**Kick-off: beginner's camera quadcopter**

A hobby distributor that supplies model shops wants a small radio-controlled quadcopter with a 720p camera, for first-time pilots. It expects 40,000 a year. Shops send crashed craft back to the distributor, which reopens our price every season. The works cost must stay under 24 US dollars, without transmitter and charger.

Targets:

- With rotors turning, it fits in a 360 mm square, so that it can be flown indoors.
- It weighs at most 150 g ready to fly. Of that, camera and landing gear are the payload, at 15 g.
- It flies for 0.14 h on a charge, at a mean draw of 19 W.
- Full lift is at least 1.5 times the weight with the pack at 3.7 V.
- The frame carries 0.5 N of lift at each rotor, and a landing load of 3.9 N, about 3 g.
- Beginners land in lawns and on carpets. Grass and hair must stay out of the drive. A blocked rotor must stop all four within half a second.
- The pilot must be able to tell nose from tail in the air.
- The camera comes off by hand for lighter flying, and the craft must still land without it. The memory card comes out without tools.
- The owner changes a propeller with a small screwdriver.

It must take the distributor's present battery: one lithium polymer cell, 3.7 V, 750 mAh, 54 x 18 x 9 mm, with a two-pole JST RCY plug. It must also bind to the distributor's 2.4 GHz transmitter.

We are a toy moulder with hand assembly. Our tools open in a straight line and take one side core at most. We have no welding equipment, so whatever has to be closed must be closed by hand or with a screwdriver.

---

## What one small cell allows

At 150 g each rotor lifts 0.150 x 9.81 / 4 = 0.37 N in hover. The cell holds 0.75 Ah x 3.7 V = 2.8 Wh, so 19 W lasts 0.146 h. That leaves almost nothing to waste, and the size of the rotors comes first.

The ideal power to hover is T x √(T / 2ρA). A 65 mm propeller needs 2.5 W at 0.37 N, and a 135 mm one needs 1.2 W. I take 135 mm. The rotor axes stand 170 mm apart fore and aft, 158 mm across in front and 190 mm behind. The swept envelope is then 305 x 325 mm, and the front discs pass with 23 mm between them.

## Turning a large propeller with a small motor

| Option | Result |
|---|---|
| 65 mm propellers, direct drive | 10 W of ideal air power for four, over half of the 19 W; the 9 W left does not cover the losses of small propellers and brushed motors |
| 135 mm propellers, direct drive | 3.2 mN m in hover at 0.76 mN m/A is over 4 A; the motor is rated at 1.8 A |
| Brushless motors | Three half-bridges each, so 24 power transistors instead of 4; the cost target speaks against it |
| Upright brushed motor with spur gears | Can and shaft stand 25 mm high; a closed pod round them would hang far below the arm |
| **Brushed motor lying in the arm, bevel gears** | The 8.5 mm can fits the arm with a low blister over it, and the gears sit in a shallow closed pod |

Full throttle needs 5.7 mN m at 6,800 rpm, which settles the ratio:

- At 4:1 the motor draws 5.7 / (0.76 x 4 x 0.9) + 0.12 = 2.2 A, above the board's 2 A limit.
- At 6:1 it turns at 40,800 rpm and needs about 4.1 V from a 3.7 V cell.
- At 5:1 it draws 1.8 A, and the 2 A limit still gives 6.4 mN m.

## Inside the pod

The wheel has 60 teeth and the pinion 12, at module 0.4. At the current limit the motor gives 1.4 mN m. At the pinion's mean radius of 2.1 mm that is 0.7 N on a tooth, or roughly 6 MPa at its root. Strength is easy here; holding the mesh between two thin mouldings is not. The teeth are therefore long, with deep roots and 0.22 mm of backlash, and they stay free over the shaft's 0.1 mm of end float.

Each 3 mm tubular shaft runs in two 3 x 6 x 2.5 mm ball bearings, one in each shell. The wheel's hub spaces them. Lift passes from the propeller through its cross screw, the shaft and the hub into the upper bearing, and so into the upper shell: 0.58 N on a ledge of about 8 mm². A lip round the pod brings the two seats into line. A rib 0.35 mm under the shaft takes a blow on the spinner.

Hair could reach the gears through the motor's 2 mm cooling slots. A 1 mm wall, half in each shell, therefore closes the arm round the can's front end. Hair could also wind into the 0.6 mm gap under the propeller's hub. A skirt on the hub would be an undercut below the blades, so the pod's collar carries a rim instead. It stands 1.2 mm higher than the hub's lower end and leaves 3.2 - 2.9 = 0.3 mm round it.

## Two shells instead of a frame

A separate frame under a canopy adds mass and pieces. Here an upper and a lower shell, 0.85 mm thick, are both skin and structure, and they close the arms into boxes. Polypropylene is about a seventh lighter than ABS at the same wall, and it bends in a crash.

With no welding, 22 thread-forming screws join the shells from below. Eight pins centre them and carry shear along the arms. The screw spigots have 0.4 mm of play, so the shells may shrink unequally.

Both shell tools open straight. The motors snap into clips in the lower shell. Windows under the clips let the steel reach the barbs, so no side core is needed. These shut-offs lean 3 degrees.

| Piece | Material | Process |
|---|---|---|
| Upper and lower shell | PP | injection moulded; the upper one's sprue drilled off |
| Propellers, two hands | PP, yellow in front, black behind | injection moulded, one side core |
| Rotor shaft | steel C45 | turned from tube, knurled, cross-drilled, ground, blackened |
| Bevel wheel | acetal | injection moulded |
| Pinion | PA6 | injection moulded |
| Skid unit | PA6-GF30 | injection moulded, one side core |
| Camera lid | PA6 | injection moulded |
| Control board | FR4 | four layers, placed and soldered |
| Motors, bearings, lamps, recorder, lens head, card, aerial, battery, strap, connectors, screws | – | bought |

## Battery, board and wires

The cell lies in a bay that is open below, with 0.5 mm free on each side and at each end. A 15 mm hook-and-loop strap pulls it against the roof. It tips out under a step behind it. The RCY pair hangs on a loose lead, so both halves can be gripped, and it is pressed past a small nib beside the strap. Pulling it apart cuts all power, which saves a switch.

One 44 x 38 mm board, mostly ahead of the bay, holds receiver, gyroscope and four motor switches. A shunt in each motor's return lets the controller hold 2 A, and stop all four motors after 0.3 s at that limit. On a fresh cell at 4.2 V free rotors could reach 2 A too, and all would stop in the air, so the controller holds the motors to a mean of 3.7 V. Motor leads run inside the arms, pressed into forks. Two white lamps shine ahead and two red ones shine down under the tail.

## Camera and skids as one unit

If the skids were fixed to the belly, the camera would need its own latch between them. I make the tray, the lens nose and both skids one moulding. Squeezing two side tabs frees it. Without it the craft stands on the feet of its four pods, which reach 2.5 mm below the battery keel. The camera's lead has a loop, so the unit can come down before it is unplugged. The card stands 2.5 mm out of the case for a fingernail.

If one skid takes the whole 3.9 N at its heel, the runner bends at the knee. Its 2 x 9.5 mm section leans 30 degrees there, so it bends flatwise as well as edgewise: 3.9 x 69 x (0.5 / 6.3 + 0.87 / 30) = 29 MPa. Glass-filled nylon carries that: even when moist it breaks only at about 100 MPa.

## Building and repairing it

1. Press pinions on motors, and wheels and bearings on shafts.
2. Snap the motors into the lower shell first, because the wheels overhang the pinions. Then add shafts, lamps and strap.
3. Solder the battery lead, screw down the board, and plug in and lay the leads.
4. Lower the upper shell over the shafts and drive the screws.
5. Fit the propellers, each with one cross screw.
6. Clip on the camera unit, then strap in the battery.

A propeller change takes one screw. A motor change means taking off the camera unit, whose legs cover two of the shell screws, all four propellers, the upper shell and that motor's rotor shaft. I accept that for a closed drive.

## Check against the brief

| Target | Verdict |
|---|---|
| 360 mm square | Met: 305 x 325 mm |
| 150 g | Met on estimate: rated at 135 g, which is about what the pieces add up to; to be weighed |
| Payload 15 g | Missed: camera and skids come to about 19 g; legs and case must lose 4 g, and how thin the legs may get has to be worked out |
| 0.14 h at 19 W | Not shown: 0.146 h on paper, with the cell fully drained. 0.14 h takes 96 % of its charge, and the controller is to stop the motors when the cell is low. What is left in it then has to be worked out; if that is over 4 %, the mean draw must come down. Then to be tested |
| Lift 1.5 times weight | Met on estimate: 4 x 0.58 / (0.135 x 9.81) = 1.75 at 3.7 V; about 1.5 at 3.4 V |
| 0.5 N a rotor, 3.9 N landing | Skid runner met on paper as it is, to be worked out again for lighter legs; shells, arms and latch to be tested |
| Grass and hair | To be tested: the pods are closed, a wall parts each motor's cooling slots from the gears, and a rim covers the gap under each hub. A hair is thinner than the 0.3 mm left inside the rim and may still work its way down, so grass and hair are both to be tried, and the motors' heating behind their walls |
| Blocked rotor | 0.3 s by design; depends on firmware, to be tested. Held to 3.7 V, free rotors stay only 0.2 A below the limit, so it is to be tested that sudden full throttle does not stop them |
| Nose from tail | Met: lamp and propeller colours |
| Camera off by hand, landing without it | Met in layout; the squeezed tabs strain to about 1.6 %, and glass-filled nylon that is flexed often should stay near 1.2 %, so they must become longer or thinner, and their life is to be tested |
| Card without tools | Met |
| Propeller change | Met: one screw |
| Present battery | Fits, but misses the plug's rating: hover already takes 4.5 A, and full throttle 7.5 A, through a plug rated at 3 A continuous; its heating over a whole flight must be tested before release. I must also ask the distributor for a stronger plug on pack and charger; this stays open until it answers |
| 2.4 GHz transmitter | To be tested |
| 24 dollars | Not costed; pieces, tools and hand assembly must be priced at 40,000 a year before release. Brushed motors, two shells as frame, straight-opening shell tools and no switch serve it |
| One side core, no welding | Met |

The model that follows does not have the lighter camera unit, with its easier tabs, yet. That unit holds up the release, and so do the costing, the flight time, the distributor's answer on the plug, and the tests of the voltage limit, of hair and of the plug.

design.py (build123d, millimetres) builds the pieces and their assembly, and ends with product, the parts list, where each made piece names the folder of its shop programs. Its other words: bodies: what moves as one, the first standing still; joins: how the copies of a body hold; joints: a tree, each at 0 in the pose drawn; couples: gears, screws, belts and cables; cables: drawn only; order: each copy with the way it comes from, and how far; show: about six seconds of the product at work; in_place: wound, tied or threaded where it sits; yearly: how many are made in a year; spec: the ratings, loads, sizes and flows of such a product; turn: leaves its place by turning; drives: what moves each axis; tools: tool points with their payload; balances: it walks, flies, swims or balances. Part 1 of 2:

FILE: design.py
"""Geared camera quadcopter: two moulded shells carry four motors that lie in the arms and drive the rotors through bevel pairs."""
import math
from bisect import bisect
from functools import cache
from itertools import accumulate

from build123d import *


# ---------------------------------------------------------------- airframe
# In the craft's own frame the nose points to -x. Heights are counted from the seam between the shells. UPPER and LOWER name a side of it.
SEAM_Z, NOSE_UP = 33.2, 2  # how it rests on its skids
UPPER, LOWER = 1, -1
WALL = 0.85
DRAFT, SHUT_OFF = 1, 3  # on walls, and in windows where the mould's halves shut on each other
SKIRT = 0.6  # lofted bodies run this far past the seam, and are trimmed there
TAIL_X, TAIL_RISE, TAIL_HALF = 64, 16, 38  # the seam climbs toward the tail's tip
ROTOR_X, FRONT_Y, REAR_Y = 85, 79, 95
FRONT_SWEEP, REAR_SWEEP = 41, 34  # the motors' axes against x

# Fuselage: x, half width, then for the back and for the belly: height, side wall, half width at the shoulder and at the crown, fall between them.
FUSELAGE = [
    (-95, 0.9, (0.7, 0.2, 0.7, 0.2, 0.45), (1, 0.3, 0.7, 0.2, 0.3)),
    (-94, 2.8, (1.8, 0.6, 2.1, 0.8, 0.45), (2.8, 1.1, 2.2, 0.8, 0.28)),
    (-91, 5.4, (3.7, 1.3, 4, 1.4, 0.48), (5, 2, 4.4, 1.7, 0.2)),
    (-82, 10.2, (7.8, 2.6, 7.5, 2.3, 0.55), (7.8, 3.5, 8.6, 3.5, 0.1)),
    (-70, 16, (12.6, 4, 12, 3.4, 0.6), (10, 4.5, 13.5, 6.3, 0.05)),
    (-55, 22, (17.8, 5.5, 16.8, 4.8, 0.61), (11.2, 5.5, 19, 10, 0.03)),
    (-35, 26.5, (23, 7, 20.5, 6, 0.6), (11.5, 6, 24, 15, 0.03)),
    (-10, 29.2, (26, 8, 23, 6.5, 0.54), (11.5, 7, 27, 19, 0.03)),
    (15, 30.6, (26.2, 8.3, 25, 5.6, 0.48), (11.5, 7, 28.3, 20, 0.03)),
    (40, 31, (24.2, 7.3, 26.2, 3.7, 0.47), (11.5, 7, 28.7, 20, 0.05)),
    (60, 30, (21.4, 5.3, 26.3, 2.4, 0.47), (10.5, 5.5, 27.7, 18, 0.12)),
    (72, 28.6, (19.5, 3, 26, 2, 0.47), (6.5, 3.4, 26.2, 14, 0.2)),
    (78, 27.4, (18.4, 2, 25.2, 2, 0.47), (3.5, 2.2, 25.3, 11, 0.24)),
    (82, 24.2, (17.7, 1.7, 22.2, 2, 0.47), (1.5, 1.8, 22.3, 9.2, 0.25)),
    (92, 13.5, (15.7, 1.5, 11.7, 1.8, 0.47), (-3.5, 1.4, 11.8, 4.7, 0.27)),
    (101, 3.7, (13.7, 1.1, 2.8, 1, 0.47), (-8.3, 0.9, 2.9, 1.2, 0.28)),
    (103, 0.9, (12.4, 0.4, 0.7, 0.2, 0.47), (-10.2, 0.3, 0.7, 0.2, 0.3)),
]
SECTIONS = 48
# The windscreen's moulded edge, seen from above.
WINDSCREEN = [[(-81.5, 0), (-79.5, 5), (-68, 13), (-50, 20.5)], [(-50, 20.5), (-42, 18.5), (-31, 16.8), (-20, 16)], [(-20, 16), (-30, 12.5), (-40, 7.8), (-45, 0)]]
# The two panels on the tail's roof, likewise.
TAIL_PANEL = [(97, 2.5), (70, 3), (43, 4.5), (23, 7.5), (13, 11), (10.5, 15), (14, 19.5), (24, 23), (45, 26), (77, 25.5)]
PANEL_STEP = 0.25
GATE_X, GATE_MARK, GATE_SUNK, GATE_PAD = -48, 2.5, 0.7, 5  # the dimple in the windscreen where the sprue is cut off, and the pad under it

# Arms: corners as (arm, way in from the rotor, way across), at the seam and on the flat of the top.
ARM_EDGE = [("rear", 103, 27), ("rear", 6, 8), ("rear", 6, -8.8), ("rear", 113, -15), ("front", 6, 8.2), ("front", 6, -8.8), ("front", 84, -12.5)]
ARM_FLAT = [("rear", 110, 10), ("rear", 6, 1.5), ("rear", 6, -1.5), ("rear", 121, -3), ("front", 6, 1.5), ("front", 6, -1.5), ("front", 92, -3)]
ARM_ROUND = [(0, 0), (0.018, 0.55), (0.2, 0.98), (1, 1)]  # from edge to flat, as shares of width and height
ARM_ROOT, ARM_TIP = (30, 5.1), (80, 4.2)  # y, half thickness
CROTCH_R = 7
# Blend of arms and fuselage: x of the pivot, angle of the section, run on the fuselage, run on the arm.
BLEND = [(-30, 180, 4, 2.6), (-30, 168, 4, 2.8), (-30, 152, 4, 3.2), (-30, 130, 4, 4), (-27, 105, 4.5, 5), (-19, 92, 5, 6), (-10, 90, 5, 6), (0, 90, 5, 6), (9, 84, 5, 6.5), (15, 66, 5.5, 7),
         (18, 44, 7, 8), (19, 27, 10, 9.5), (19, 16, 14, 11.5), (19, 9.5, 18, 13), (19, 4.5, 20, 14), (19, 0, 21, 14.5)]

POD_R, POD_TOP, POD_BOTTOM = 14.5, 5.6, -5.1
DOME_R, DOME_Z, COLLAR_R, COLLAR_Z = 6.6, 7.7, 4.1, 9.8
RIM_R, RIM_Z = 3.2, 11.6  # the collar's rim stands round the propeller's hub, and keeps hair from the gap under it
FOOT_R, FOOT_TOP, FOOT_Z = 4.6, -7.8, -16.5
LUG_AT, LUG_TOP, LUG_BOTTOM = 15, 4.4, -4.7
BLISTER_R, BLISTER_FROM, BLISTER_TO, BLISTER_END = 5.7, 8, 36, 50
VENT_FROM, VENT_PITCH, VENT_W, VENT_L, VENTS = 18, 3.3, 2, 6.6, 5

# Belly: a flat pad for the skid unit, and the battery's bay behind it
PAD_Z = -12.3
TRAY_PLAN = [(8, 25), (-23, 25), (-42, 15)]
NOSE_X, NOSE_R = -50.5, 13  # the round collar over the lens
KEEL_Z, KEEL_HALF, KEEL_END = -14, 15.5, 61

# ---------------------------------------------------------------- propeller
PROP_R, PROP_TIP_CHORD, PROP_TIP_R = 67.5, 10.6, 2.2
PROP_HEEL = (13.5, -13.5)  # the corner of the trailing edge
# Blade: radius, leading edge y and z, trailing edge y and z, camber, thickness.
BLADE = [(0, 6.5, 17.2, -6.5, 17.2, 0.3, 1.6), (6, 6.5, 17.8, -9.5, 15, 0.5, 1.4), (14, 6.5, 18.2, -14.5, 12.3, 0.9, 1.2), (40, 6.3, 18.6, -10.7, 14.8, 0.8, 1), (70, 6, 19, -6.2, 17.2, 0.5, 0.85)]
BLADE_EDGE = 0.55
HUB_R, HUB_BOTTOM, SPINNER_R, HUB_TIP, GUSSET_R = 3, 10.4, 2.5, 23.5, 7.5
SPINNER_FLAT = 1.7  # where the sprue is cut off
BLADE_ANGLES = {"front left": 147, "front right": 39, "rear right": -32, "rear left": 32}
CROSS_Z, CROSS_SEAT = 13.5, 2.6  # the cross screw, and its spot face off the axis

# ---------------------------------------------------------------- skids and camera case
CASE_WALL = 0.9
ROOT_R = CASE_WALL / 2  # in the inside corners of walls, ribs and legs
TRAY_FLOOR, TRAY_EDGE_R = -19.5, 2.5
# The camera's nose from the side, and its half widths at the top and at the chin.
SNOUT = [(-22, PAD_Z), (-61, PAD_Z), (-58.5, -22), (-54, -24), (-22, TRAY_FLOOR + 0.5)]
SNOUT_HALF = (8.5, 6)
SKID_AT, SKID_SPLAY, SKID_T = (-56, 28), 17, 2
SKID_ARCH = [(2.2, -37), (-3.2, -26.5), (-19, -13.5)]  # across the skid and up, middle of its thickness
# Outline of a skid, along it and up; its sole lies on the floor.
SKID_TOE, SKID_HEEL, SKID_TIP, SKID_KNEE, SKID_HIP = (-2.5, -35.4), (103, -32), (110, -27.8), (34, -25.8), (8, -13)
CAMERA_Z, CAMERA_T, CAMERA_X, CAMERA_HALF = -17.3, 0.8, (-37, 6), 12.5  # the recorder's board
CAMERA_SCREW, CAMERA_SOCKET_X, CAMERA_POST, PLUG_HOLE = (0, 15.6), -28, (-30, 10.5), 7.5
CAMERA_EYES = [((-34, 10.5), 1.6), ((-34, -10.5), 2)]  # over its status lamp and its button
LENS_AT, LENS_DOWN, LENS_WINDOW = (-58, 0, -17.8), 15, 7
LENS_D, LENS_L, HEAD_W, HEAD_L = 5.5, 2.5, 6, 3.5
CARD_L, CARD_W, CARD_T = 15, 11, 0.8  # microSD
CARD_GRIP, CARD_RIDGE = 2.5, (1.5, 0.2)  # it stands this far out of the case, with its ridge for a nail
CARD_X, CARD_Z = TRAY_PLAN[0][0] + CARD_GRIP, CAMERA_Z + CAMERA_T + 0.3
TRAY_RIBS = [(-39.5, 4), (-24.5, CAMERA_HALF + 0.5)]  # they tie the two legs' roots together: x, and half the gap for ribbon or recorder
LID_T, LID_PLAY = 0.8, 0.15
TAB_X, TAB_W, TAB_SLOT, TAB_ROOT = -15, 9, 1.2, -18  # a tab in each side wall of the tray; squeezing the two frees the skid unit
TAB_LEDGE, TAB_BARB, TAB_HEAD, TAB_PLAY = -8.5, 0.65, 2, 0.05  # their square barbs catch on ledges in the belly
TAB_ROOM = 0.2  # between barb and ledge while the tray lies against the belly
LID_PIN, LID_PIN_D, LID_PIN_H = (TAB_X, 19.5), 2.4, 1.8  # two pins take the unit's side loads
LID_PIN_SLOT = 0.6  # the left pin's hole is this much longer across the craft

# ---------------------------------------------------------------- drive: the same in all four arms
MOTOR_D, MOTOR_L, MOTOR_SHAFT, MOTOR_STUB, MOTOR_NOSE = 8.5, 20, 1, 5, 3  # 8520 coreless motor
MOTOR_AT, MOTOR_GRIP = 14.6, 0.08  # its front face from the rotor's axis
HAIR_WALL = (-0.2, 0.8)  # from that face along the can: the wall that parts the cooling slots from the gears
CLIP_W, CLIP_T, CLIP_GAP, CLIP_ROOT, CLIP_TOP, CLIP_BARB, RIB = 3, 0.85, 8.6, 0.7, 2.5, 0.45, 0.9
CLIP_PRESS, BARB_W = 0.15, 1.3  # the barbs stay sprung on the can and keep it from turning
MODULE, WHEEL_TEETH, PINION_TEETH, PRESSURE_ANGLE, SHIFT = 0.4, 60, 12, 20, 0.3
# Long teeth with deep roots: the wheel may sink 0.22 or rise 0.25 before they bind or lose their overlap.
WHEEL_ADDENDUM, PINION_ADDENDUM, DEDENDUM = 1.15, 1.05, 1.95  # in modules
WHEEL_THINNED, PINION_THINNED = 0.18, 0.04  # together the backlash
FACE_WIDTH, WHEEL_TOP, WEB_T, WHEEL_HUB_D, WINDOWS = 3, 4.2, 1, 5, 6
PINION_HUB_D, PINION_HUB_L, PINION_BORE = 3.2, 1.6, 0.95
PINION_NOSE = (1.8, 0.3)  # it closes the bore, whose floor stops on the shaft's tip
SHAFT_D, SHAFT_BORE, SHAFT_L, SHAFT_FOOT, SHAFT_CHAMFER = 3, 2, 29, -9.7, 0.15
KNURL = (-2, 3)  # under the wheel
WHEEL_BORE, END_FLOAT = 2.95, 0.1
HUB_BORE = 3.04  # the propeller slides on, and turns until its screw finds the cross hole
SHAFT_STOP = 0.35  # a rib in the foot, this far under the shaft, takes a blow on the spinner
WHEEL_R, PINION_R = MODULE * WHEEL_TEETH / 2, MODULE * PINION_TEETH / 2

# ---------------------------------------------------------------- screws and pins
SCREW_D, SHORT_SCREW, LONG_SCREW, PILOT, CLEARANCE, HEAD_BORE = 1.4, 4, 5, 1.1, 1.6, 3  # thread-forming
CROSS_D, CROSS_L, CROSS_PILOT, CROSS_HOLE = 1.2, 5.5, 1, 1.4
BOSS_D, WELL_D, SPIGOT, SPIGOT_LEAD, SEAT_T = 2.8, 4.5, 1.5, 0.2, 0.8
SPIGOT_PLAY, SHELL_CLEARANCE = 0.4, 1.8  # spigots and screw holes (ISO 273 coarse) leave room for the shells to shrink unequally
MOTOR_SCREW, ARM_SCREW = (22.6, 6.7), (56, -1)  # along and across the arm
BODY_SCREWS = {(-85, 0): 0, (-46, 19): 4.5, (-4, 35): 0, (46, 25.5): 4.5, (85, 0): 11.5}  # and the height at which their bosses meet
ARM_PINS, PIN_D, PIN_H = [("rear", 70, 15.6), ("rear", 86, -8.6), ("front", 48, 9), ("front", 58, -6.5)], 1.4, 1.6  # they tie an arm's halves in shear
PIN_PLAY = 0.15  # they also centre the upper shell
LIP_H, LIP_T, LIP_PLAY, LIP_LEAD = 0.9, 1, 0.1, 0.25  # round a pod it is the pilot that sets the two bearing seats in line
POD_LIP, ARM_LIPS = (45, 120), [(1, 0, 22, 62), (2, 3, 22, 92), (4, 3, 22, 52), (5, 6, 22, 52)]  # first angle and sweep; an edge's corners and the stretch along it

# ---------------------------------------------------------------- leads
MOTOR_WIRE, SIGNAL_WIRE, SUPPLY_WIRE = 0.8, 0.6, 1.4
# The motors' leads are pressed into forks, under the seam and clear of the bosses.
LEAD_RUNS, LEAD_Z = {"front": ((46, 0), (69, 0), 2), "rear": ((46, 4), (94, 8), 3)}, -2  # first and last fork along and across the arm, and their number
FORK_TINE, FORK_H, FORK_LEAD = 1.3, 2.4, 0.5
CAMERA_FORK = (-46, -6.2, 3.4)  # guides the loop of the camera's lead: x, floor and width of its slot

# ---------------------------------------------------------------- lamps, battery, control board
LED_D, LED_L, LED_FLANGE, LED_LEGS, LED_PITCH = 5, 8.6, 5.8, 4, 2.54  # T-1 3/4
LED_PLAY = 0.1  # each lamp is shut in between the shells by its flange
NOSE_LAMP, NOSE_TOE_IN, SCOOP_R, SCOOP_L, THROAT_H, THROAT_L = (-55.2, 17.8), 8, 3, 26, 5.4, 14
BULKHEAD = (-2.3, -1.1)  # along a nose lamp, from the back of its flange
TAIL_LAMP, TAIL_LAMP_Z = (61, 23), -1.9
CELL_L, CELL_W, CELL_T, CELL_X, CELL_BOARD = 54, 18, 9, -2, 3.5
BAY_END, BAY_CORNER, BAY_ROOF, CELL_PLAY = 66.5, 5, -1.5, 0.5
STEP_Z, CELL_TILT = -5.6, 5  # behind and beside the cell the roof steps down to a square stop; with its strap open the cell tips out under it
STRAP_X, STRAP_W, STRAP_T = 22, 15, 1  # hook-and-loop strap through two slots in the roof
STRAP_PLAY = (0.5, 0.3)  # in its slots, along and across
# JST RCY battery connector, its housings
RCY_L, RCY_W, RCY_T, RCY_PITCH = 19, 7, 4, 2.5
RCY_PLUG, RCY_NOSE = (14, 5.4, 2.6), 7.5  # and how far it goes in
RCY_X = 12  # the pair hangs on a loose lead, and is tucked in beside the strap
CATCH_X, CATCH_BARB = (19, 24), 0.4  # the nib that it is pressed past while the strap gives
CHANNEL_X, TRENCH_X, TRENCH_Y = 9, -6.5, -13  # the pair's channel begins here; its lead runs on over the camera's case
BOARD_X, BOARD_Z, BOARD_L, BOARD_W, BOARD_T, BOARD_R = -14, 1.5, 44, 38, 1, 2
BOARD_HOLE, BOARD_HOLE_D = (18.5, 15.5), 1.7
PLUG_GRIP = 0.03
# Sockets: poles, pitch, length, width, height, and height with the plug in.
PH2, BLADE2, BLADE3 = (2, 2, 5.9, 4.5, 6, 8), (2, 1.25, 4.25, 3.2, 4.2, 5.7), (3, 1.25, 5.5, 3.2, 4.2, 5.7)  # JST PH, Molex PicoBlade
# On the board: x, y, turn.
MOTOR_SOCKETS = {"front left": (-10, -13, 0), "front right": (-10, 13, 180), "rear right": (3, 13, 180), "rear left": (3, -13, 0)}
LAMP_SOCKETS = [(-18.5, 8, 90), (-18.5, -8, 90), (18.5, 5, 90), (18.5, -5, 90)]
CAMERA_SOCKET, SLACK = (-18.5, 0, 90), 50  # and the spare length of its lead
SUPPLY_PADS, AERIAL_PAD = [(14.2, -11.6), (9.6, -11.6)], (13.5, 12)
AERIAL_D, AERIAL_RISE, AERIAL_RUN = 0.8, 7, 24  # a quarter wave at 2.4 GHz

# ---------------------------------------------------------------- bearings
BEARING_BORE, BEARING_D, BEARING_W = 3, 6, 2.5  # MR63ZZ
BEARING_Z = 6.2  # their inner faces, either side of the seam
SHOULDER_R = 2.5  # clears the inner ring
LEAD_IN, BEARING_GRIP = 0.3, 0.03

ARMS = {"front": Location((-ROTOR_X, FRONT_Y, 0), -FRONT_SWEEP), "rear": Location((ROTOR_X, REAR_Y, 0), REAR_SWEEP - 180)}
PODS = {"front left": Location((-ROTOR_X, -FRONT_Y, 0), FRONT_SWEEP), "front right": ARMS["front"], "rear right": ARMS["rear"], "rear left": Location((ROTOR_X, -REAR_Y, 0), 180 - REAR_SWEEP)}
CRAFT = Location((0, 0, SEAM_Z), 90) * Rot(0, NOSE_UP, 0)
SKID = Location((*SKID_AT, 0), SKID_SPLAY)
NOSE_LAMPS = [Location((NOSE_LAMP[0], side * NOSE_LAMP[1], 0), side * NOSE_TOE_IN) for side in (1, -1)]
LENS = Location(LENS_AT, (0, -LENS_DOWN, 0))  # +x runs back from the front of the lens
VENT_AT = [VENT_FROM + k * VENT_PITCH for k in range(VENTS)]
CLIP_AT, SADDLE_AT = (VENT_AT[0], VENT_AT[-1]), (VENT_AT[0] + VENT_PITCH / 2, VENT_AT[-1] - VENT_PITCH / 2)
SLOPE, SHUT_SLOPE = math.tan(math.radians(DRAFT)), math.tan(math.radians(SHUT_OFF))
ON_BASE = (Align.CENTER, Align.CENTER, Align.MIN)


def spot(place, *point):
    """A point of a placed piece."""
    return (place * Pos(*point)).position


def both(*points):
    """Each point and its twin on the other side."""
    return [(x, side * y) for x, y in points for side in ((1, -1) if y else (1,))]


def post(radius, z0, z1, slope=SLOPE):
    """A round boss, or the pin for a hole: of that radius at z0, and wider by the draft toward z1."""
    ends = [radius, radius + slope * abs(z1 - z0)][:: 1 if z1 > z0 else -1]
    plane = Plane.XY.offset(min(z0, z1))
    return Solid.make_cone(*ends, abs(z1 - z0), plane) if slope else Solid.make_cylinder(radius, abs(z1 - z0), plane)


def block(xs, ys, z0, z1, slope=SLOPE):
    """A rib or a pocket: of that size at z0, and wider by the draft toward z1."""
    (x0, x1), (y0, y1) = sorted(xs), sorted(ys)
    ends = [Wire.make_polygon([(x0 - g, y0 - g, z), (x1 + g, y0 - g, z), (x1 + g, y1 + g, z), (x0 - g, y1 + g, z)]) for z, g in ((z0, 0), (z1, slope * abs(z1 - z0)))]
    faces = [Face(end) for end in ends] + [Face(Wire.make_polygon([a @ 0, a @ 1, b @ 1, b @ 0])) for a, b in zip(ends[0].edges(), ends[1].edges())]
    return Solid(Shell(faces))


def about(middle, width):
    return middle - width / 2, middle + width / 2


def seam(x):
    return max(x - TAIL_X, 0) * math.tan(math.radians(TAIL_RISE))


def faired(rows, x):
    """The row at x, on curves that pass through the given rows and never overshoot them."""
    steps = [b[0] - a[0] for a, b in zip(rows, rows[1:])]
    rates = [[(v - u) / h for u, v in zip(a, b)] for a, b, h in zip(rows, rows[1:], steps)]
    inner = [[3 * (g + h) / ((2 * h + g) / p + (h + 2 * g) / q) if p * q > 0 else 0 for p, q in zip(a, b)] for a, b, g, h in zip(rates, rates[1:], steps, steps[1:])]
    slopes = [rates[0], *inner, rates[-1]]
    k = min(max(bisect([row[0] for row in rows], x) - 1, 0), len(steps) - 1)
    h, t = steps[k], (x - rows[k][0]) / steps[k]
    return [(1 + 2 * t) * (1 - t) ** 2 * a + t * (1 - t) ** 2 * h * p + t * t * (3 - 2 * t) * b + t * t * (t - 1) * h * q for a, b, p, q in zip(rows[k], rows[k + 1], slopes[k], slopes[k + 1])]


def inset(points, gaps):
    """A chain of lines, each moved to its left by its own gap."""
    legs = []
    for a, b, gap in zip(points, points[1:], gaps):
        way = (b - a).normalized()
        legs.append((a + Vector(-way.Y, way.X) * gap, b + Vector(-way.Y, way.X) * gap, way))
    corners = [b + u * ((c - b).cross(v).Z / u.cross(v).Z) if abs(u.cross(v).Z) > 0.25 else (b + c) / 2 for (_, b, u), (c, _, v) in zip(legs, legs[1:])]
    return [legs[0][0], *corners, legs[-1][1]]


def first_hit(solid, start, way):
    """Where a ray first meets a body."""
    return min((point for face in solid.faces() for point, _ in face.find_intersection_points(Axis(start, way))), key=lambda point: (point - start).length)


# ---------------------------------------------------------------- the skin; with a wall, the room inside it
@cache
def fuselage(side, wall=0):
    rows = [(x, half, *(back if side == UPPER else belly)) for x, half, back, belly in FUSELAGE]

    def frame(x):
        _, half, height, flank, shoulder, crown, fall = faired(rows, x)
        return [Vector(half, side * seam(x)), Vector(half - 0.06 * flank, side * seam(x) + flank), Vector(shoulder, height - fall * (shoulder - crown)), Vector(crown, height), Vector(0, height)]

    start, end, sections = rows[0][0] + 1.8 * abs(wall), rows[-1][0] - 3.2 * abs(wall), []
    stations = [start + (end - start) * k / 600 for k in range(601)]
    outline = [Vector(x, faired(rows, x)[1]) for x in stations]
    run = [0, *accumulate((b - a).length for a, b in zip(outline, outline[1:]))]
    for k in range(SECTIONS + 1):  # at even steps along the seam
        i = min(bisect(run, along := run[-1] * k / SECTIONS), len(run) - 1)
        x = stations[i] - (stations[i] - stations[i - 1]) * (run[i] - along) / (run[i] - run[i - 1])
        poles, drift = frame(x), [b - a for a, b in zip(frame(x - 0.25), frame(x + 0.25))]
        poles = inset(poles, [wall * math.hypot(1, (b - a).normalized().cross(u + v).Z) for a, b, u, v in zip(poles, poles[1:], drift, drift[1:])])
        poles[0], poles[3] = Vector(poles[0].X + 0.06 * SKIRT, side * seam(x) - SKIRT), Vector(poles[3].X, poles[4].Y)
        poles = [Vector(x, p.X, side * p.Y) for p in poles] + [Vector(x, -p.X, side * p.Y) for p in poles[-2::-1]]
        sections.append(Wire([Edge.make_bspline(poles, [0, 0, 0, *range(7), 6, 6, 6], 3), Edge.make_line(poles[-1], poles[0])]))
    return Solid.make_loft(sections)


@cache
def arms(side, wall=0):
    """The front and the rear arm on the right, lofted up or down from their common outline."""
    edge, flat = ([spot(ARMS[name], s, t, 0) for name, s, t in corners] for corners in (ARM_EDGE, ARM_FLAT))
    edge, taper, slices = inset(edge, [wall, 0, wall, wall, 0, wall]), (ARM_TIP[1] - ARM_ROOT[1]) / (ARM_TIP[0] - ARM_ROOT[0]), []
    for k in range(28):
        t = 0.04 * k - 0.08
        inward, rise = (sum(pole[i] * math.comb(3, j) * t**j * (1 - t) ** (3 - j) for j, pole in enumerate(ARM_ROUND)) for i in (0, 1))
        inward = inward if t > 0 else rise * ARM_ROUND[1][0] / ARM_ROUND[1][1]
        corners = [a + (b - a) * inward for a, b in zip(edge, flat)]
        corners = [Vector(p.X, p.Y, side * rise * (ARM_ROOT[1] + taper * (p.Y - ARM_ROOT[0]) - wall)) for p in corners]
        crotch, run = corners[3], (CROTCH_R + wall) * (0.7 + inward)
        aft, fore = (crotch + (corners[i] - crotch).normalized() * run for i in (2, 4))
        ring = [fore, *corners[4:], *corners[:3], aft]
        slices.append(Wire([Edge.make_bezier(aft, crotch, fore), *(Edge.make_line(a, b) for a, b in zip(ring, ring[1:]))]))
    return Solid.make_loft(slices)


@cache
def root_blend(side, wall=0):
    """The hollow fairing between the arms and the fuselage; its edges lie just under both skins."""
    hull, wing, across, sections = fuselage(side, wall), arms(side, wall), Vector(0, 1, 0), []
    for x, angle, on_hull, on_arm in BLEND:
        pivot, way = Vector(x, 0, -side * SKIRT / 3), Vector(math.cos(math.radians(angle)), 0, side * math.sin(math.radians(angle)))
        hull_y = lambda out: first_hit(hull, pivot + way * out + across * 50, -across).Y
        arm_out = lambda y: (first_hit(wing, pivot + way * 45 + across * y, -way) - pivot).dot(way)
        y = hull_y(5)
        for _ in range(5):
            y = hull_y(out := arm_out(y))
        high, wide, sunk = out + on_hull * (1 + wall / 8), y + on_arm * (1 + wall / 8), 0.1 + on_hull / 80
        ring = [pivot + way * u + across * v for u, v in ((arm_out(wide) - sunk, wide), (0.4 * out, wide - 1), (0.4 * out, y - 6), (high, hull_y(high) - sunk))]
        hollow = Edge.make_bezier(ring[-1], pivot + way * (out - sunk) + across * (y - sunk), ring[0])
        sections.append(Wire([hollow, *(Edge.make_line(a, b) for a, b in zip(ring, ring[1:]))]))
    return Solid.make_loft(sections)


@cache
def pod(side, wall=0):
    """A gear pod with the blister over its motor; +x runs in along the arm."""
    with BuildPart() as body:
        with BuildSketch(Plane.XZ):
            with BuildLine():
                rim, edge = (POD_R - wall, -side * SKIRT), (POD_TOP if side == UPPER else POD_BOTTOM) - side * wall
                Polyline((0, rim[1]), rim, flank := (rim[0] - 0.2, edge - side * (1.1 - wall)))
                Bezier(flank, (flank[0] - 0.02, edge - side * 0.3 * (1.1 - wall)), brim := (flank[0] - 1.1 + wall, edge))
                if side == UPPER:
                    ThreePointArc(brim, ((brim[0] + DOME_R) / 2, (POD_TOP + DOME_Z) / 2 + 0.2 - wall), crown := (DOME_R, DOME_Z - wall))
                    top = [(DOME_R - 0.5, DOME_Z - 0.3 - wall), (0, DOME_Z - 0.3 - wall)] if wall else [(DOME_R - 0.5, DOME_Z - 0.3), (DOME_R - 1, DOME_Z - 0.3), (COLLAR_R, COLLAR_Z), (COLLAR_R - 0.05, RIM_Z), (RIM_R + 0.03, RIM_Z), (RIM_R, COLLAR_Z), (0, COLLAR_Z)]
                    Polyline(crown, *top, (0, rim[1]))
                elif wall:
                    Polyline(brim, (FOOT_R + 0.8, FOOT_TOP + wall), (0, FOOT_TOP + wall), (0, rim[1]))
                else:
                    Line(brim, (FOOT_R + 0.8, FOOT_TOP))
                    Bezier((FOOT_R + 0.8, FOOT_TOP), (FOOT_R + 0.1, FOOT_TOP - 0.2), ankle := (FOOT_R, FOOT_TOP - 0.8))
                    Bezier(ankle, (FOOT_R - 0.6, FOOT_Z + 4), (2.4, FOOT_Z), (0, FOOT_Z))
                    Line((0, FOOT_Z), (0, rim[1]))
            make_face()
        revolve(axis=Axis.Z)
        with BuildSketch():
            with BuildLine():
                Polyline((BLISTER_END, 0), (BLISTER_FROM, 0), (BLISTER_FROM, BLISTER_R - wall), (BLISTER_TO, BLISTER_R - wall))
                Bezier((BLISTER_TO, BLISTER_R - wall), ((BLISTER_TO + BLISTER_END) / 2, BLISTER_R - wall), (BLISTER_END, 2.5 - wall))
                Line((BLISTER_END, 2.5 - wall), (BLISTER_END, 0))
            make_face()
        revolve(axis=Axis.X)
        if not wall:  # the screw lug at the tip
            with BuildPart() as lug:
                with Locations(Location((-LUG_AT, 0, -side * 0.3), (90 - 90 * side, 0, 0))):
                    Cone(WELL_D / 2 + 0.06, WELL_D / 2 - 0.02, 0.3 + (LUG_TOP if side == UPPER else -LUG_BOTTOM), align=ON_BASE)
                if side == UPPER:
                    fillet(lug.edges().sort_by(Axis.Z)[-1], 1.4)
    return body.part


def tray_plan(less=0, longer=0):
    """The outline of the skid unit's tray, drawn in by so much."""
    corners = [(TRAY_PLAN[0][0] + longer, TRAY_PLAN[0][1]), *TRAY_PLAN[1:]]
    with BuildSketch() as plan:
        Polygon(*corners, *((x, -y) for x, y in corners[::-1]), align=None)
        if less:
            offset(amount=-less, kind=Kind.INTERSECTION)
    return plan.sketch


def belly_steps(wall=0):
    """The flat pad for the skid unit, and the keel round the battery's bay."""
    with BuildPart() as steps:
        with BuildSketch(Plane.XY.offset(PAD_Z + wall)):
            add(tray_plan(0.6 + wall, 3))
        extrude(amount=5, taper=-2 * DRAFT)
        for z, front, rear, half in ((KEEL_Z + wall, 0.6, 0, 0), (PAD_Z + 1 + wall, 0.3, 2.7, 2.7), (-3, 0, 11, 3)):
            with BuildSketch(Plane.XY.offset(z)):
                x0, x1, y = TRAY_PLAN[0][0] + front + wall, KEEL_END + rear - 0.4 * wall, KEEL_HALF + half - 0.5 * wall
                with Locations(((x0 + x1) / 2, 0)):
                    Rectangle(x1 - x0, 2 * y)
        loft(ruled=True)
    return steps.part


@cache
def beyond_seam(side):
    """All that lies on the other side of the seam."""
    with BuildPart() as below:
        with Locations((0, 0, -30)):
            Box(300, 300, 60)
        with BuildSketch(Plane.XZ):
            Polygon((TAIL_X, 0), (150, 0), (150, seam(150)), align=None)
        extrude(amount=TAIL_HALF, both=True)
    return below.part if side == UPPER else Solid.make_box(300, 300, 60, Plane((-150, -150, 0))) - below.part


def panels():
    """The low steps that mark the windscreen and the two panels on the tail."""
    with BuildPart() as panel:
        with BuildSketch(Plane.XY.offset(2)):
            with BuildLine():
                for k, points in enumerate(WINDSCREEN):
                    Spline(points, tangents=[((0, 1), (1, 0.35)), None, ((-1, -0.2), (0, -1))][k])
                mirror(about=Plane.XZ)
            make_face()
            for side in (1, -1):
                with BuildLine():
                    edge = Spline([(x, side * y) for x, y in TAIL_PANEL])
                    Line(edge @ 1, edge @ 0)
                make_face()
        extrude(amount=30)
        add(fuselage(UPPER, -PANEL_STEP), mode=Mode.INTERSECT)
    return panel.part


@cache
def gate_z(wall=-PANEL_STEP):
    """The windscreen's height at the gate; with a wall, that of its inside."""
    return first_hit(fuselage(UPPER, wall), Vector(GATE_X, 0, 50), Vector(0, 0, -1)).Z


@cache
def skin(side, wall=0):
    with BuildPart() as body:
        add(fuselage(side, wall))
        for right in (arms(side, wall), root_blend(side, wall)):
            add([right, right.mirror(Plane.XZ)])
        with Locations(*PODS.values()):
            add(pod(side, wall))
        if side == LOWER:
            add(belly_steps(wall))
        elif not wall:
            add(panels())
        add(beyond_seam(side), mode=Mode.SUBTRACT)
    return body.part


# ---------------------------------------------------------------- the two shells
# Each screw: where it stands, and whether its boss runs into the side wall. Those beside the motors are short, as the arms are thin there.
MOTOR_SCREWS = [(place * Pos(s, t), True) for place in PODS.values() for s, t in both(MOTOR_SCREW)]
SHELL_SCREWS = [(place * Pos(-LUG_AT, 0), True) for place in PODS.values()]
SHELL_SCREWS += [(Pos(x, y), False) for x, y in both(tuple(spot(ARMS["rear"], *ARM_SCREW))[:2])]
SHELL_SCREWS += [(Pos(x, y, z), False) for at, z in BODY_SCREWS.items() for x, y in both(at)]
BOSSES = MOTOR_SCREWS + SHELL_SCREWS
PINS = both(*(tuple(spot(ARMS[name], s, t))[:2] for name, s, t in ARM_PINS))
BOARD_SCREWS = both((BOARD_X - BOARD_HOLE[0], BOARD_HOLE[1]), (BOARD_X + BOARD_HOLE[0], BOARD_HOLE[1]))
PAD_TOP = PAD_Z + WALL
BAY_X, BAY_HALF = (CELL_X - CELL_PLAY, CELL_X + CELL_L + CELL_PLAY), CELL_W / 2 + CELL_PLAY  # of the cell's own pocket
STRAP_SLOT, STRAP_Y = about(STRAP_X, STRAP_W + 2 * STRAP_PLAY[0]), CELL_W / 2 + STRAP_T + STRAP_PLAY[1]
RCY_Y, RCY_Z = -CELL_W / 2 - STRAP_T - RCY_T / 2, STEP_Z - RCY_W / 2
CHANNEL_Y, CATCH_Z = RCY_Y - RCY_T / 2, RCY_Z - RCY_W / 2 - CATCH_BARB
TAB_LEAN = math.tan(math.radians(2 * DRAFT))
TAB_Y = TRAY_PLAN[0][1] + TAB_LEAN * (TAB_LEDGE - PAD_Z)  # a tab's outer face under its barb


def lead_run(arm):
    """Where the forks of an arm on the right stand; +x runs in along the leads."""
    (first, last), count = (spot(ARMS[arm], *end) for end in LEAD_RUNS[arm][:2]), LEAD_RUNS[arm][2]
    return [Plane(first + (last - first) * k / (count - 1), last - first, (0, 0, 1)).location for k in range(count)]


def fork(floor, gap):
    """A rib from the shell's floor, with a flared slot for leads that run along x."""
    top, half = floor + FORK_H, gap / 2
    with BuildPart() as rib:
        add(block(about(0, RIB), about(0, gap + 2 * FORK_TINE), top, KEEL_Z, SLOPE / 2))
        with BuildSketch(Plane.YZ):
            slot = [(half, floor), (half, top - FORK_LEAD), (half + FORK_LEAD, top)]
            Polygon(*slot, *((-y, z) for y, z in slot[::-1]), align=None)
        extrude(amount=RIB, both=True, mode=Mode.SUBTRACT)
    return rib.part


def bay(wall=0):
    """The cell's pocket, the room behind it for the leads, and the channel on its left for the plug; with a wall, their outside."""
    roof, step, side = BAY_ROOF + wall, STEP_Z + wall, BAY_HALF + wall
    with BuildPart() as room:
        with BuildSketch(Plane.XY.offset(roof)) as plan:
            front, end, left, trench = BAY_X[0] - wall, BAY_END + wall, CHANNEL_Y - wall, TRENCH_Y - wall
            Polygon((front, side), (front, wall - BAY_HALF), (TRENCH_X - wall, wall - BAY_HALF), (TRENCH_X - wall, trench), (CHANNEL_X - wall, trench), (CHANNEL_X - wall, left), (end, left), (end, side), align=None)
            fillet(plan.vertices().group_by(Axis.X)[-1], BAY_CORNER + wall)
        extrude(amount=KEEL_Z - 2 + wall - roof, taper=-DRAFT)
        add([block((BAY_X[1] + wall, end + 2), (left - 2, side + 2), step, 0), block((CHANNEL_X + 2 + wall, end), (left - 1, -side), step, 0)], mode=Mode.SUBTRACT)
        add(block((STRAP_SLOT[0] - wall, STRAP_SLOT[1] + wall), (-STRAP_Y - wall, STRAP_Y + wall), roof, KEEL_Z - 2 + wall))
    return room.part


def motor_bed(side):
    """Saddles, hair wall and bearing boss of one arm; below the seam also the motor's clips and end stops."""
    reach = MOTOR_D / 2 + CLIP_T
    with BuildPart() as bed:
        for s in SADDLE_AT:
            add(block(about(s, RIB), (-reach, reach), 2.9 if side == UPPER else -1.5, side * 7))
        add(block((MOTOR_AT + HAIR_WALL[0], MOTOR_AT + HAIR_WALL[1]), about(0, 2 * WHEEL_R), 0, side * 7))  # right across the arm
        with Locations(Location((MOTOR_AT + MOTOR_L / 2, 0, 0), (0, 90, 0))):
            Cylinder((MOTOR_D - MOTOR_GRIP) / 2, MOTOR_L + 1, mode=Mode.SUBTRACT)
        if side == LOWER:
            for s in CLIP_AT:
                add([block(about(s, CLIP_W), (way * CLIP_GAP / 2, way * reach), CLIP_TOP, -5, SLOPE / 2) for way in (1, -1)])
                with BuildSketch(Plane.YZ.offset(s)):
                    tip = MOTOR_D / 2 - CLIP_BARB
                    catch = math.sqrt((MOTOR_D / 2 - CLIP_PRESS) ** 2 - tip**2)
                    Polygon((tip, catch), (CLIP_GAP / 2 + 0.1, CLIP_ROOT - 0.2), (reach - 0.2, CLIP_TOP), (CLIP_GAP / 2, CLIP_TOP), (tip, CLIP_TOP - 0.7), align=None)
                    mirror(about=Plane.YZ)
                extrude(amount=BARB_W / 2, both=True)
            add(block((MOTOR_AT - 0.1 - RIB, MOTOR_AT - 0.1), (-reach, reach), -MOTOR_NOSE / 2 - 0.8, -7))
            add(block((MOTOR_AT + MOTOR_L + 0.1, MOTOR_AT + MOTOR_L + 0.1 + RIB), about(0, MOTOR_D / 2), -1, -7))
        add(post(BEARING_D / 2 + 1.1, side * BEARING_Z, side * COLLAR_Z))
    return bed.part


def lamp_bay(side):
    """Behind a nose lamp's scoop: the bulkhead that holds the lamp, the back wall, and below the seam the stop behind its flange."""
    with BuildPart() as bay:
        add(block((-SCOOP_L, BULKHEAD[1]), (-SCOOP_R - 0.8, 8), 0, side * 18, SLOPE / 2))
        add(block((-THROAT_L - 1, BULKHEAD[0] - 0.2), (0.4 - SCOOP_R, 9), side * 18, 0, SLOPE / 2), mode=Mode.SUBTRACT)
        if side == LOWER:
            add(block((0.15, 0.15 + RIB), (-1.2, 4), -2, -12, SLOPE / 2))
    return bay.part


def lamp_scoop():
    """The grooves in the nose along which the lamps shine; each ends square at its bulkhead."""
    with BuildPart() as scoop:
        with BuildSketch():
            seat = (LED_D + LED_PLAY) / 2
            Polygon((-SCOOP_L - 6, 0), (0, 0), (0, seat), (BULKHEAD[0], seat), (BULKHEAD[0], SCOOP_R), (-SCOOP_L - 6, SCOOP_R), align=None)
        revolve(axis=Axis.X)
        add(block((-THROAT_L, BULKHEAD[0]), (0, 2 * SCOOP_R), -THROAT_H / 2, THROAT_H / 2, 0))
    return [right := scoop.part.moved(NOSE_LAMPS[0]), right.mirror(Plane.XZ)]


def lip_section():
    """+x runs inward from the inside of the wall, which the lip joins under the seam."""
    back = LIP_PLAY + LIP_T
    with BuildSketch() as section:
        Polygon((-WALL / 2, 0), (LIP_PLAY, 0), (LIP_PLAY + LIP_LEAD, LIP_H), (back, LIP_H), (back + 8 * SLOPE, -7), (-WALL / 2, -7), align=None)
    return section.sketch


def lips():
    """Along the arms and round the pods on the right."""
    corners, section = [spot(ARMS[name], s, t, 0) for name, s, t in ARM_EDGE], lip_section()
    with BuildPart() as lip:
        for first, last, start, end in ARM_LIPS:
            along = (corners[last] - corners[first]).normalized()
            inward = Vector(-along.Y, along.X) * (last - first)
            with BuildSketch(Plane(corners[first] + along * start + inward * WALL, inward, inward.cross(Vector(0, 0, 1)))):
                add(section)
            extrude(amount=end - start, dir=along)
        for place in ARMS.values():
            for angle in (POD_LIP[0], -sum(POD_LIP)):
                outward = Vector(1, 0).rotate(Axis.Z, place.orientation.Z + angle)
                with BuildSketch(Plane(place.position + outward * (POD_R - WALL), -outward, Vector(0, 0, 1).cross(outward))):
                    add(section)
                revolve(axis=Axis(place.position, (0, 0, 1)), revolution_arc=POD_LIP[1])
    return lip.part


@cache
def fittings(side):
    """Bosses, ribs and walls that stand in a shell's room."""
    with BuildPart() as inside:
        with Locations(*PODS.values()):
            add(motor_bed(side))
        add([right := lamp_bay(side).moved(NOSE_LAMPS[0]), right.mirror(Plane.XZ)])
        for place, at_wall in BOSSES:
            with Locations(place):
                if side == UPPER:
                    add([post(BOSS_D / 2 - SPIGOT_LEAD, -SPIGOT, SPIGOT_LEAD - SPIGOT, 1), post(BOSS_D / 2, SPIGOT_LEAD - SPIGOT, 18, SLOPE / 2)])
                if side == LOWER or at_wall:
                    add(post(WELL_D / 2, 0, side * 20, SLOPE / 2))
                if side == UPPER:  # cored up to the wall
                    add(post(PILOT / 2, -SPIGOT, 20, 0), mode=Mode.SUBTRACT)
        with Locations(*PINS):
            add(post(BOSS_D / 2 + 0.1, 0, side * 7))
            if side == LOWER:
                add(post(PIN_D / 2 - 0.1, PIN_H, 0, 0.1 / PIN_H))
            else:
                add([post((PIN_D + PIN_PLAY) / 2, 0, 7, 0), post((PIN_D + PIN_PLAY) / 2, LEAD_IN, 0, 1)], mode=Mode.SUBTRACT)
        if side == LOWER:
            add([right := lips(), right.mirror(Plane.XZ)])
            add([bay(WALL), block((CATCH_X[0] - WALL, CATCH_X[1] + WALL), (CHANNEL_Y - 0.3 - WALL, RCY_Y), STEP_Z + WALL, KEEL_Z)])
            for right in (fork(LEAD_Z - MOTOR_WIRE / 2, 2 * MOTOR_WIRE - 0.05).moved(place) for arm in ARMS for place in lead_run(arm)):
                add([right, right.mirror(Plane.XZ)])
            add(fork(*CAMERA_FORK[1:]).moved(Pos(CAMERA_FORK[0], 0)))
            # The ledges for the skid unit's tabs.
            add([block(about(TAB_X, TAB_W + 2 * WALL + 0.4), (way * (TAB_Y - 1), way * (TAB_Y + 3)), TAB_LEDGE, PAD_Z) for way in (1, -1)])
            with Locations(*BOARD_SCREWS):
                add(post(BOSS_D / 2 + 0.3, BOARD_Z, KEEL_Z))
            with Locations(*both(TAIL_LAMP)):
                add(post(LED_D / 2 + WALL, TAIL_LAMP_Z - 1, KEEL_Z))
        else:  # a rib comes down on each tail lamp's flange
            x, y = TAIL_LAMP[0], TAIL_LAMP[1] + LED_PITCH / 2 + 0.7
            add([block(about(x, RIB), (way * y, way * (y + width)), z, 14, SLOPE / 2) for way in (1, -1) for width, z in ((2, TAIL_LAMP_Z + 0.15), (8, 0))])
            with Locations((GATE_X, 0)):
                add(post(GATE_MARK / 2, gate_z(WALL) - GATE_SUNK, gate_z(WALL) + 2, (GATE_PAD - GATE_MARK) / 2 / GATE_SUNK))
    return inside.part


def bearing_seat(side):
    """The seat with its lead-in; beyond the shoulder it opens through the collar, or runs down into the foot, where a rib crosses it."""
    r, floor = (BEARING_D - BEARING_GRIP) / 2, BEARING_Z + BEARING_W
    beyond = [(SHOULDER_R + 0.03, COLLAR_Z + 1), (0, COLLAR_Z + 1)] if side == UPPER else [(SHOULDER_R - 0.15, 12.5), (1.2, -FOOT_Z - 1.5), (0, -FOOT_Z - 1.1)]
    with BuildPart() as seat:
        with BuildSketch(Plane.XZ):
            Polygon(*((x, side * z) for x, z in [(0, BEARING_Z - 0.2), (r + LEAD_IN + 0.2, BEARING_Z - 0.2), (r, BEARING_Z + LEAD_IN), (r, floor), (SHOULDER_R, floor), *beyond]), align=None)
        revolve(axis=Axis.Z)
        if side == LOWER:
            add(block(about(0, RIB), about(0, BEARING_D), SHAFT_FOOT - SHAFT_STOP, FOOT_Z), mode=Mode.SUBTRACT)
    return seat.part


def clip_windows(top):
    """Under each pair of a motor's clips; they narrow from the vent up to the barbs."""
    floor = WALL - BLISTER_R
    with BuildPart() as windows:
        with BuildSketch(Plane.XZ):
            edge = [(VENT_W / 2 - SHUT_SLOPE * (z - floor), z) for z in (-7, top)]
            with Locations(*((s, 0) for s in CLIP_AT)):
                Polygon(*edge, *((-x, z) for x, z in edge[::-1]), align=None)
        extrude(amount=CLIP_GAP / 2 + 0.02, both=True)
    return windows.part


def vents(side):
    """Cooling slots of one arm. Below, one is left out, and those under the clips reach up to the barbs."""
    with BuildPart() as slots:
        with BuildSketch(Plane.XY.offset(side * 3)):
            with Locations(*((s, 0) for s in (VENT_AT if side == UPPER else VENT_AT[1:3]))):
                RectangleRounded(VENT_W, VENT_L, 0.7)
        extrude(amount=side * 4)
        if side == LOWER:
            add(clip_windows(CLIP_ROOT))
    return slots.part


def socket_catch():
    """Both its faces are ramps: a fingertip under the leads lifts the socket out."""
    with BuildPart() as catch:
        with BuildSketch(Plane.YZ.offset(CATCH_X[0])):
            tip, back = CHANNEL_Y + CATCH_BARB, CHANNEL_Y - 0.4
            Polygon((back, CATCH_Z + tip - back), (back, CATCH_Z - 0.9), (tip, CATCH_Z - 0.2), (tip, CATCH_Z), align=None)
        extrude(amount=CATCH_X[1] - CATCH_X[0])
    return catch.part


def catch_window():
    """In the channel's roof, over the catch; it widens upward on its three open sides."""
    back, heights = CHANNEL_Y - 0.2, (CATCH_Z - 0.1, STEP_Z + 2 * WALL)
    return block(CATCH_X, (back, CHANNEL_Y + 1), *heights, SHUT_SLOPE) & block((CHANNEL_X, BAY_END), (back, 0), *heights, SLOPE / 2)


@cache
def belly_pockets():
    """What is sunk into the lower shell from outside: the battery's bay with the slots for its strap and the holes that grip its leads, the screw wells and the cores of the board's bosses."""
    with BuildPart() as pockets:
        add(bay())
        add([block(STRAP_SLOT, (way * CELL_W / 2, way * STRAP_Y), BAY_ROOF, 0, 0) for way in (1, -1)])
        with Locations(*((BOARD_X + x, y) for x, y in SUPPLY_PADS)):
            add(post(SUPPLY_WIRE / 2, BAY_ROOF, 0, 0))
        with Locations(*(place for place, _ in BOSSES)):
            add(post(HEAD_BORE / 2, -SPIGOT - SEAT_T, -20, SLOPE / 2))
        with Locations(*BOARD_SCREWS):
            add(post(1, BOARD_Z - SHORT_SCREW - WALL, KEEL_Z))
    return pockets.part


def lid_pin_holes():
    """Round on the right and a slot on the left, both with a lead-in."""
    with BuildPart() as holes:
        with BuildSketch(Plane.XY.offset(PAD_Z + LEAD_IN)) as plan:
            right, left = both(LID_PIN)
            with Locations(right):
                Circle(LID_PIN_D / 2 + TAB_PLAY)
            with Locations(left):
                SlotCenterToCenter(LID_PIN_SLOT, LID_PIN_D + 2 * TAB_PLAY, rotation=90)
        extrude(plan.sketch, amount=WALL)
        extrude(plan.sketch, amount=-LEAD_IN - 0.1, taper=-45)
    return holes.part


GATE_POINT = GATE_MARK / 2 / math.tan(math.radians(118 / 2))  # the height of the drill's point


def gate_mark():
    """The dimple left by the drill that takes off the sprue."""
    tip = gate_z() - GATE_SUNK
    with BuildPart() as mark:
        with BuildSketch(Plane.XZ):
            Polygon((0, tip), (GATE_MARK / 2, tip + GATE_POINT), (GATE_MARK / 2, tip + 3), (0, tip + 3), align=None)
        revolve(axis=Axis.Z)
    return mark.part.moved(Pos(GATE_X, 0))


@cache
def make_upper_shell():
    with BuildPart() as shell:
        add(skin(UPPER))
        add(fittings(UPPER) & beyond_seam(UPPER))
        add(skin(UPPER, WALL) - fittings(UPPER), mode=Mode.SUBTRACT)
        with Locations(*PODS.values()):
            add([bearing_seat(UPPER), *vents(UPPER).solids()], mode=Mode.SUBTRACT)
        add([*lamp_scoop(), gate_mark()], mode=Mode.SUBTRACT)
        with BuildPart(mode=Mode.SUBTRACT):
            for screws, length in ((MOTOR_SCREWS, SHORT_SCREW), (SHELL_SCREWS, LONG_SCREW)):
                with Locations(*(place for place, _ in screws)):
                    add(post(PILOT / 2, length - SPIGOT - SEAT_T + 0.55, -SPIGOT, 0))
                    add(post(PILOT / 2, LEAD_IN - SPIGOT, -SPIGOT, 0.6))
    return shell.part

@cache
def make_lower_shell():
    with BuildPart() as shell:
        add(skin(LOWER))
        add(fittings(LOWER) & beyond_seam(LOWER))
        add(skin(LOWER, WALL) - fittings(LOWER), mode=Mode.SUBTRACT)
        with Locations(*PODS.values()):
            add([bearing_seat(LOWER), *vents(LOWER).solids()], mode=Mode.SUBTRACT)
        add(lamp_scoop(), mode=Mode.SUBTRACT)
        add([belly_pockets(), catch_window()], mode=Mode.SUBTRACT)
        with BuildPart(mode=Mode.SUBTRACT):
            with Locations(*(place for place, _ in BOSSES)):
                r = (BOSS_D + SPIGOT_PLAY) / 2
                add([post(r, -SPIGOT, 0.5), post(r, -LEAD_IN, 0.1, 1), post(SHELL_CLEARANCE / 2, 0, -SPIGOT - SEAT_T - 1, 0)])
            with Locations(*BOARD_SCREWS):
                add(post(PILOT / 2, BOARD_Z - SHORT_SCREW, BOARD_Z + 1, 0))
            with Locations(*both(TAIL_LAMP)):
                add(post((LED_D + LED_PLAY) / 2, 0, KEEL_Z, 0))
            # For the skid unit: slots in which its tabs can bend, a hole and a slot for its pins, and a hole for its plug.
            add([block(about(TAB_X, TAB_W + 0.4), (way * (TAB_Y - CASE_WALL - 2 * TAB_BARB), way * (TAB_Y + TAB_PLAY)), TAB_LEDGE + 0.3, PAD_Z - 1, 0) for way in (1, -1)])
            add(lid_pin_holes())
            with Locations((CAMERA_SOCKET_X, 0)):
                add(post(PLUG_HOLE / 2, PAD_TOP + 0.3, PAD_Z - 1, 0))
        add(socket_catch())
    return shell.part


# ---------------------------------------------------------------- bevel pair and shaft
def bevel_tooth(teeth, mate, shift, addendum, thinned):
    """One tooth on +x, a little longer than its face; the apex of the pitch cone is the origin."""
    # Each flank is the arc through three points of the back cone's involute
    cone, reach, angle = math.atan2(teeth, mate), MODULE * math.hypot(teeth, mate) / 2, math.radians(PRESSURE_ANGLE)
    pitch = MODULE * teeth / 2 / math.cos(cone)  # of the spur gear that matches the back cone
    base, tip, root = pitch * math.cos(angle), pitch + MODULE * (addendum + shift), pitch - MODULE * (DEDENDUM - shift)
    involute = lambda a: math.tan(a) - a
    half = (MODULE * (math.pi / 2 + 2 * shift * math.tan(angle)) - thinned) / (2 * pitch) + involute(angle)
    low = max(base, root)
    flank = [(r * math.sin(a := half - involute(math.acos(min(base / r, 1)))), r * math.cos(a) - pitch) for r in (low + (tip - low) * k / 4 for k in range(5))]
    foot, way, ends = (flank[0][0] * (root - 0.25) / low, root - pitch - 0.25), Vector(math.sin(cone), 0, math.cos(cone)), []
    for size in (1.04, 0.96 - FACE_WIDTH / reach):
        plane = Plane(way * reach * size, (0, -1, 0), way)
        right, left = ([plane.from_local_coords((side * x * size, y * size)) for x, y in (foot, *flank)] for side in (1, -1))
        lines = [Edge.make_line(a, b) for a, b in ((right[-1], left[-1]), (left[1], left[0]), (left[0], right[0]), (right[0], right[1]))]
        ends.append(Wire([Edge.make_three_point_arc(*right[1::2]), lines[0], Edge.make_three_point_arc(*left[:0:-2]), *lines[1:]]))
    return Solid.make_loft(ends, ruled=True)


WHEEL_ROOT = PINION_R + MODULE * (DEDENDUM + SHIFT)  # height of the root cone at the rim


@cache
def make_bevel_wheel():
    """Its origin is the apex, where the motor's axis meets the rotor's when thrust holds the hub against the upper bearing."""
    inner, hub, top, foot = WHEEL_R - FACE_WIDTH, WHEEL_HUB_D / 2, BEARING_Z, END_FLOAT - BEARING_Z
    with BuildPart() as wheel:
        with PolarLocations(0, WHEEL_TEETH):
            add(bevel_tooth(WHEEL_TEETH, PINION_TEETH, -SHIFT, WHEEL_ADDENDUM, WHEEL_THINNED))
        with BuildSketch(Plane.XZ):
            Polygon((inner + 0.1, 1), (WHEEL_R - 0.05, 1), (WHEEL_R, WHEEL_TOP), (inner - 0.1, WHEEL_TOP), align=None)
        revolve(axis=Axis.Z, mode=Mode.INTERSECT)
        with BuildSketch(Plane.XZ):
            bore = WHEEL_BORE / 2
            Polygon((bore + 0.15, foot), (hub - 0.5, foot), (hub - 0.1, foot + 0.5), (hub + 0.05, WHEEL_TOP - WEB_T), (inner - 0.6, WHEEL_TOP - WEB_T),
                    (inner - 0.2, WHEEL_ROOT * (inner - 0.2) / WHEEL_R), (WHEEL_R + 0.15, WHEEL_ROOT + 0.03), (WHEEL_R + 0.12, WHEEL_TOP), (hub, WHEEL_TOP),
                    (hub - 0.05, top - 0.5), (hub - 0.5, top), (bore + 0.15, top), (bore, top - LEAD_IN), (bore, foot + LEAD_IN), align=None)
        revolve(axis=Axis.Z)
        with BuildSketch(Plane.XY.offset(WHEEL_TOP)) as windows:
            with PolarLocations(0, WINDOWS):
                Polygon((hub + 0.3, 0), (inner - 1.1, -3.1), (inner - 1.1, 3.1), align=None)
            fillet(windows.vertices(), 0.8)
        extrude(amount=-WEB_T, mode=Mode.SUBTRACT)
    return wheel.part


@cache
def make_pinion():
    """Its origin is the apex too; +z runs toward the motor."""
    toe, root, bore, back = WHEEL_R - FACE_WIDTH, PINION_R - MODULE * (DEDENDUM - SHIFT), PINION_BORE / 2, WHEEL_R + PINION_HUB_L
    with BuildPart() as pinion:
        with PolarLocations(0, PINION_TEETH):
            add(bevel_tooth(PINION_TEETH, WHEEL_TEETH, SHIFT, PINION_ADDENDUM, PINION_THINNED))
        with Locations((0, 0, toe)):
            Cylinder(2 * PINION_R, FACE_WIDTH, align=ON_BASE, mode=Mode.INTERSECT)
        with BuildSketch(Plane.XZ):
            nose, tip, floor = PINION_NOSE[0] / 2, toe - PINION_NOSE[1], MOTOR_AT - MOTOR_STUB
            Polygon((0, tip), (nose, tip), (nose, toe), (root * toe / WHEEL_R, toe), (root, WHEEL_R), (PINION_HUB_D / 2, WHEEL_R), (PINION_HUB_D / 2 - 0.05, back),
                    (bore + 0.15, back), (bore, back - LEAD_IN), (bore, floor), (0, floor), align=None)
        revolve(axis=Axis.Z)
    return pinion.part


@cache
def make_rotor_shaft():
    """A plain tube; the wheel is pressed on in a nest whose floor stops its foot."""
    with BuildPart() as shaft:
        with Locations((0, 0, SHAFT_FOOT)):
            Cylinder(SHAFT_D / 2, SHAFT_L, align=ON_BASE)
        chamfer(shaft.edges().filter_by(GeomType.CIRCLE), SHAFT_CHAMFER)
        Hole(SHAFT_BORE / 2)
        with Locations(Location((0, 0, CROSS_Z), (90, 0, 0))):
            Hole(CROSS_HOLE / 2)
    return shaft.part


# ---------------------------------------------------------------- propeller
def under_blades(share):
    """All that lies under the back of the blades (share 0.5), their mean surface (0) or their face (-0.5)."""
    sections = []
    for x in (BLADE[-1][0] * k / 20 for k in range(-20, 21)):
        _, lead_y, lead_z, trail_y, trail_z, camber, thick = faired(BLADE, abs(x))
        lead, trail = Vector(abs(x), lead_y, lead_z + share * BLADE_EDGE), Vector(abs(x), trail_y, trail_z + share * BLADE_EDGE)
        poles = [lead, (lead + trail) / 2 + Vector(0, 0, 2 * camber + 2 * share * (thick - BLADE_EDGE)), trail]
        poles = poles if x >= 0 else [p.rotate(Axis.Z, 180) for p in poles[::-1]]
        ring = [poles[2], Vector(x, poles[2].Y, 0), Vector(x, poles[0].Y, 0), poles[0]]
        sections.append(Wire([Edge.make_bezier(*poles), *(Edge.make_line(a, b) for a, b in zip(ring, ring[1:]))]))
    return Solid.make_loft(sections)


def hub_bore():
    """The seat on the shaft, cored on into the spinner."""
    r, floor = HUB_BORE / 2, SHAFT_FOOT + SHAFT_L
    with BuildPart() as bore:
        with BuildSketch(Plane.XZ):
            Polygon((0, HUB_BOTTOM), (r + LEAD_IN, HUB_BOTTOM), (r, HUB_BOTTOM + LEAD_IN), (r, floor), (r - 0.45, floor), (0.6, HUB_TIP - 1.4), (0, HUB_TIP - 1.4), align=None)
        revolve(axis=Axis.Z)
    return bore.part


def cross_bores():
    """The cross screw's pilot hole, and the spot face for its head."""
    across = Location((0, 0, CROSS_Z), (90, 0, 0))
    return [post(CROSS_PILOT / 2, -HUB_R - 1, HUB_R + 1, 0).moved(across), post(CROSS_D + 0.05, CROSS_SEAT, HUB_R + 1, 0).moved(across)]
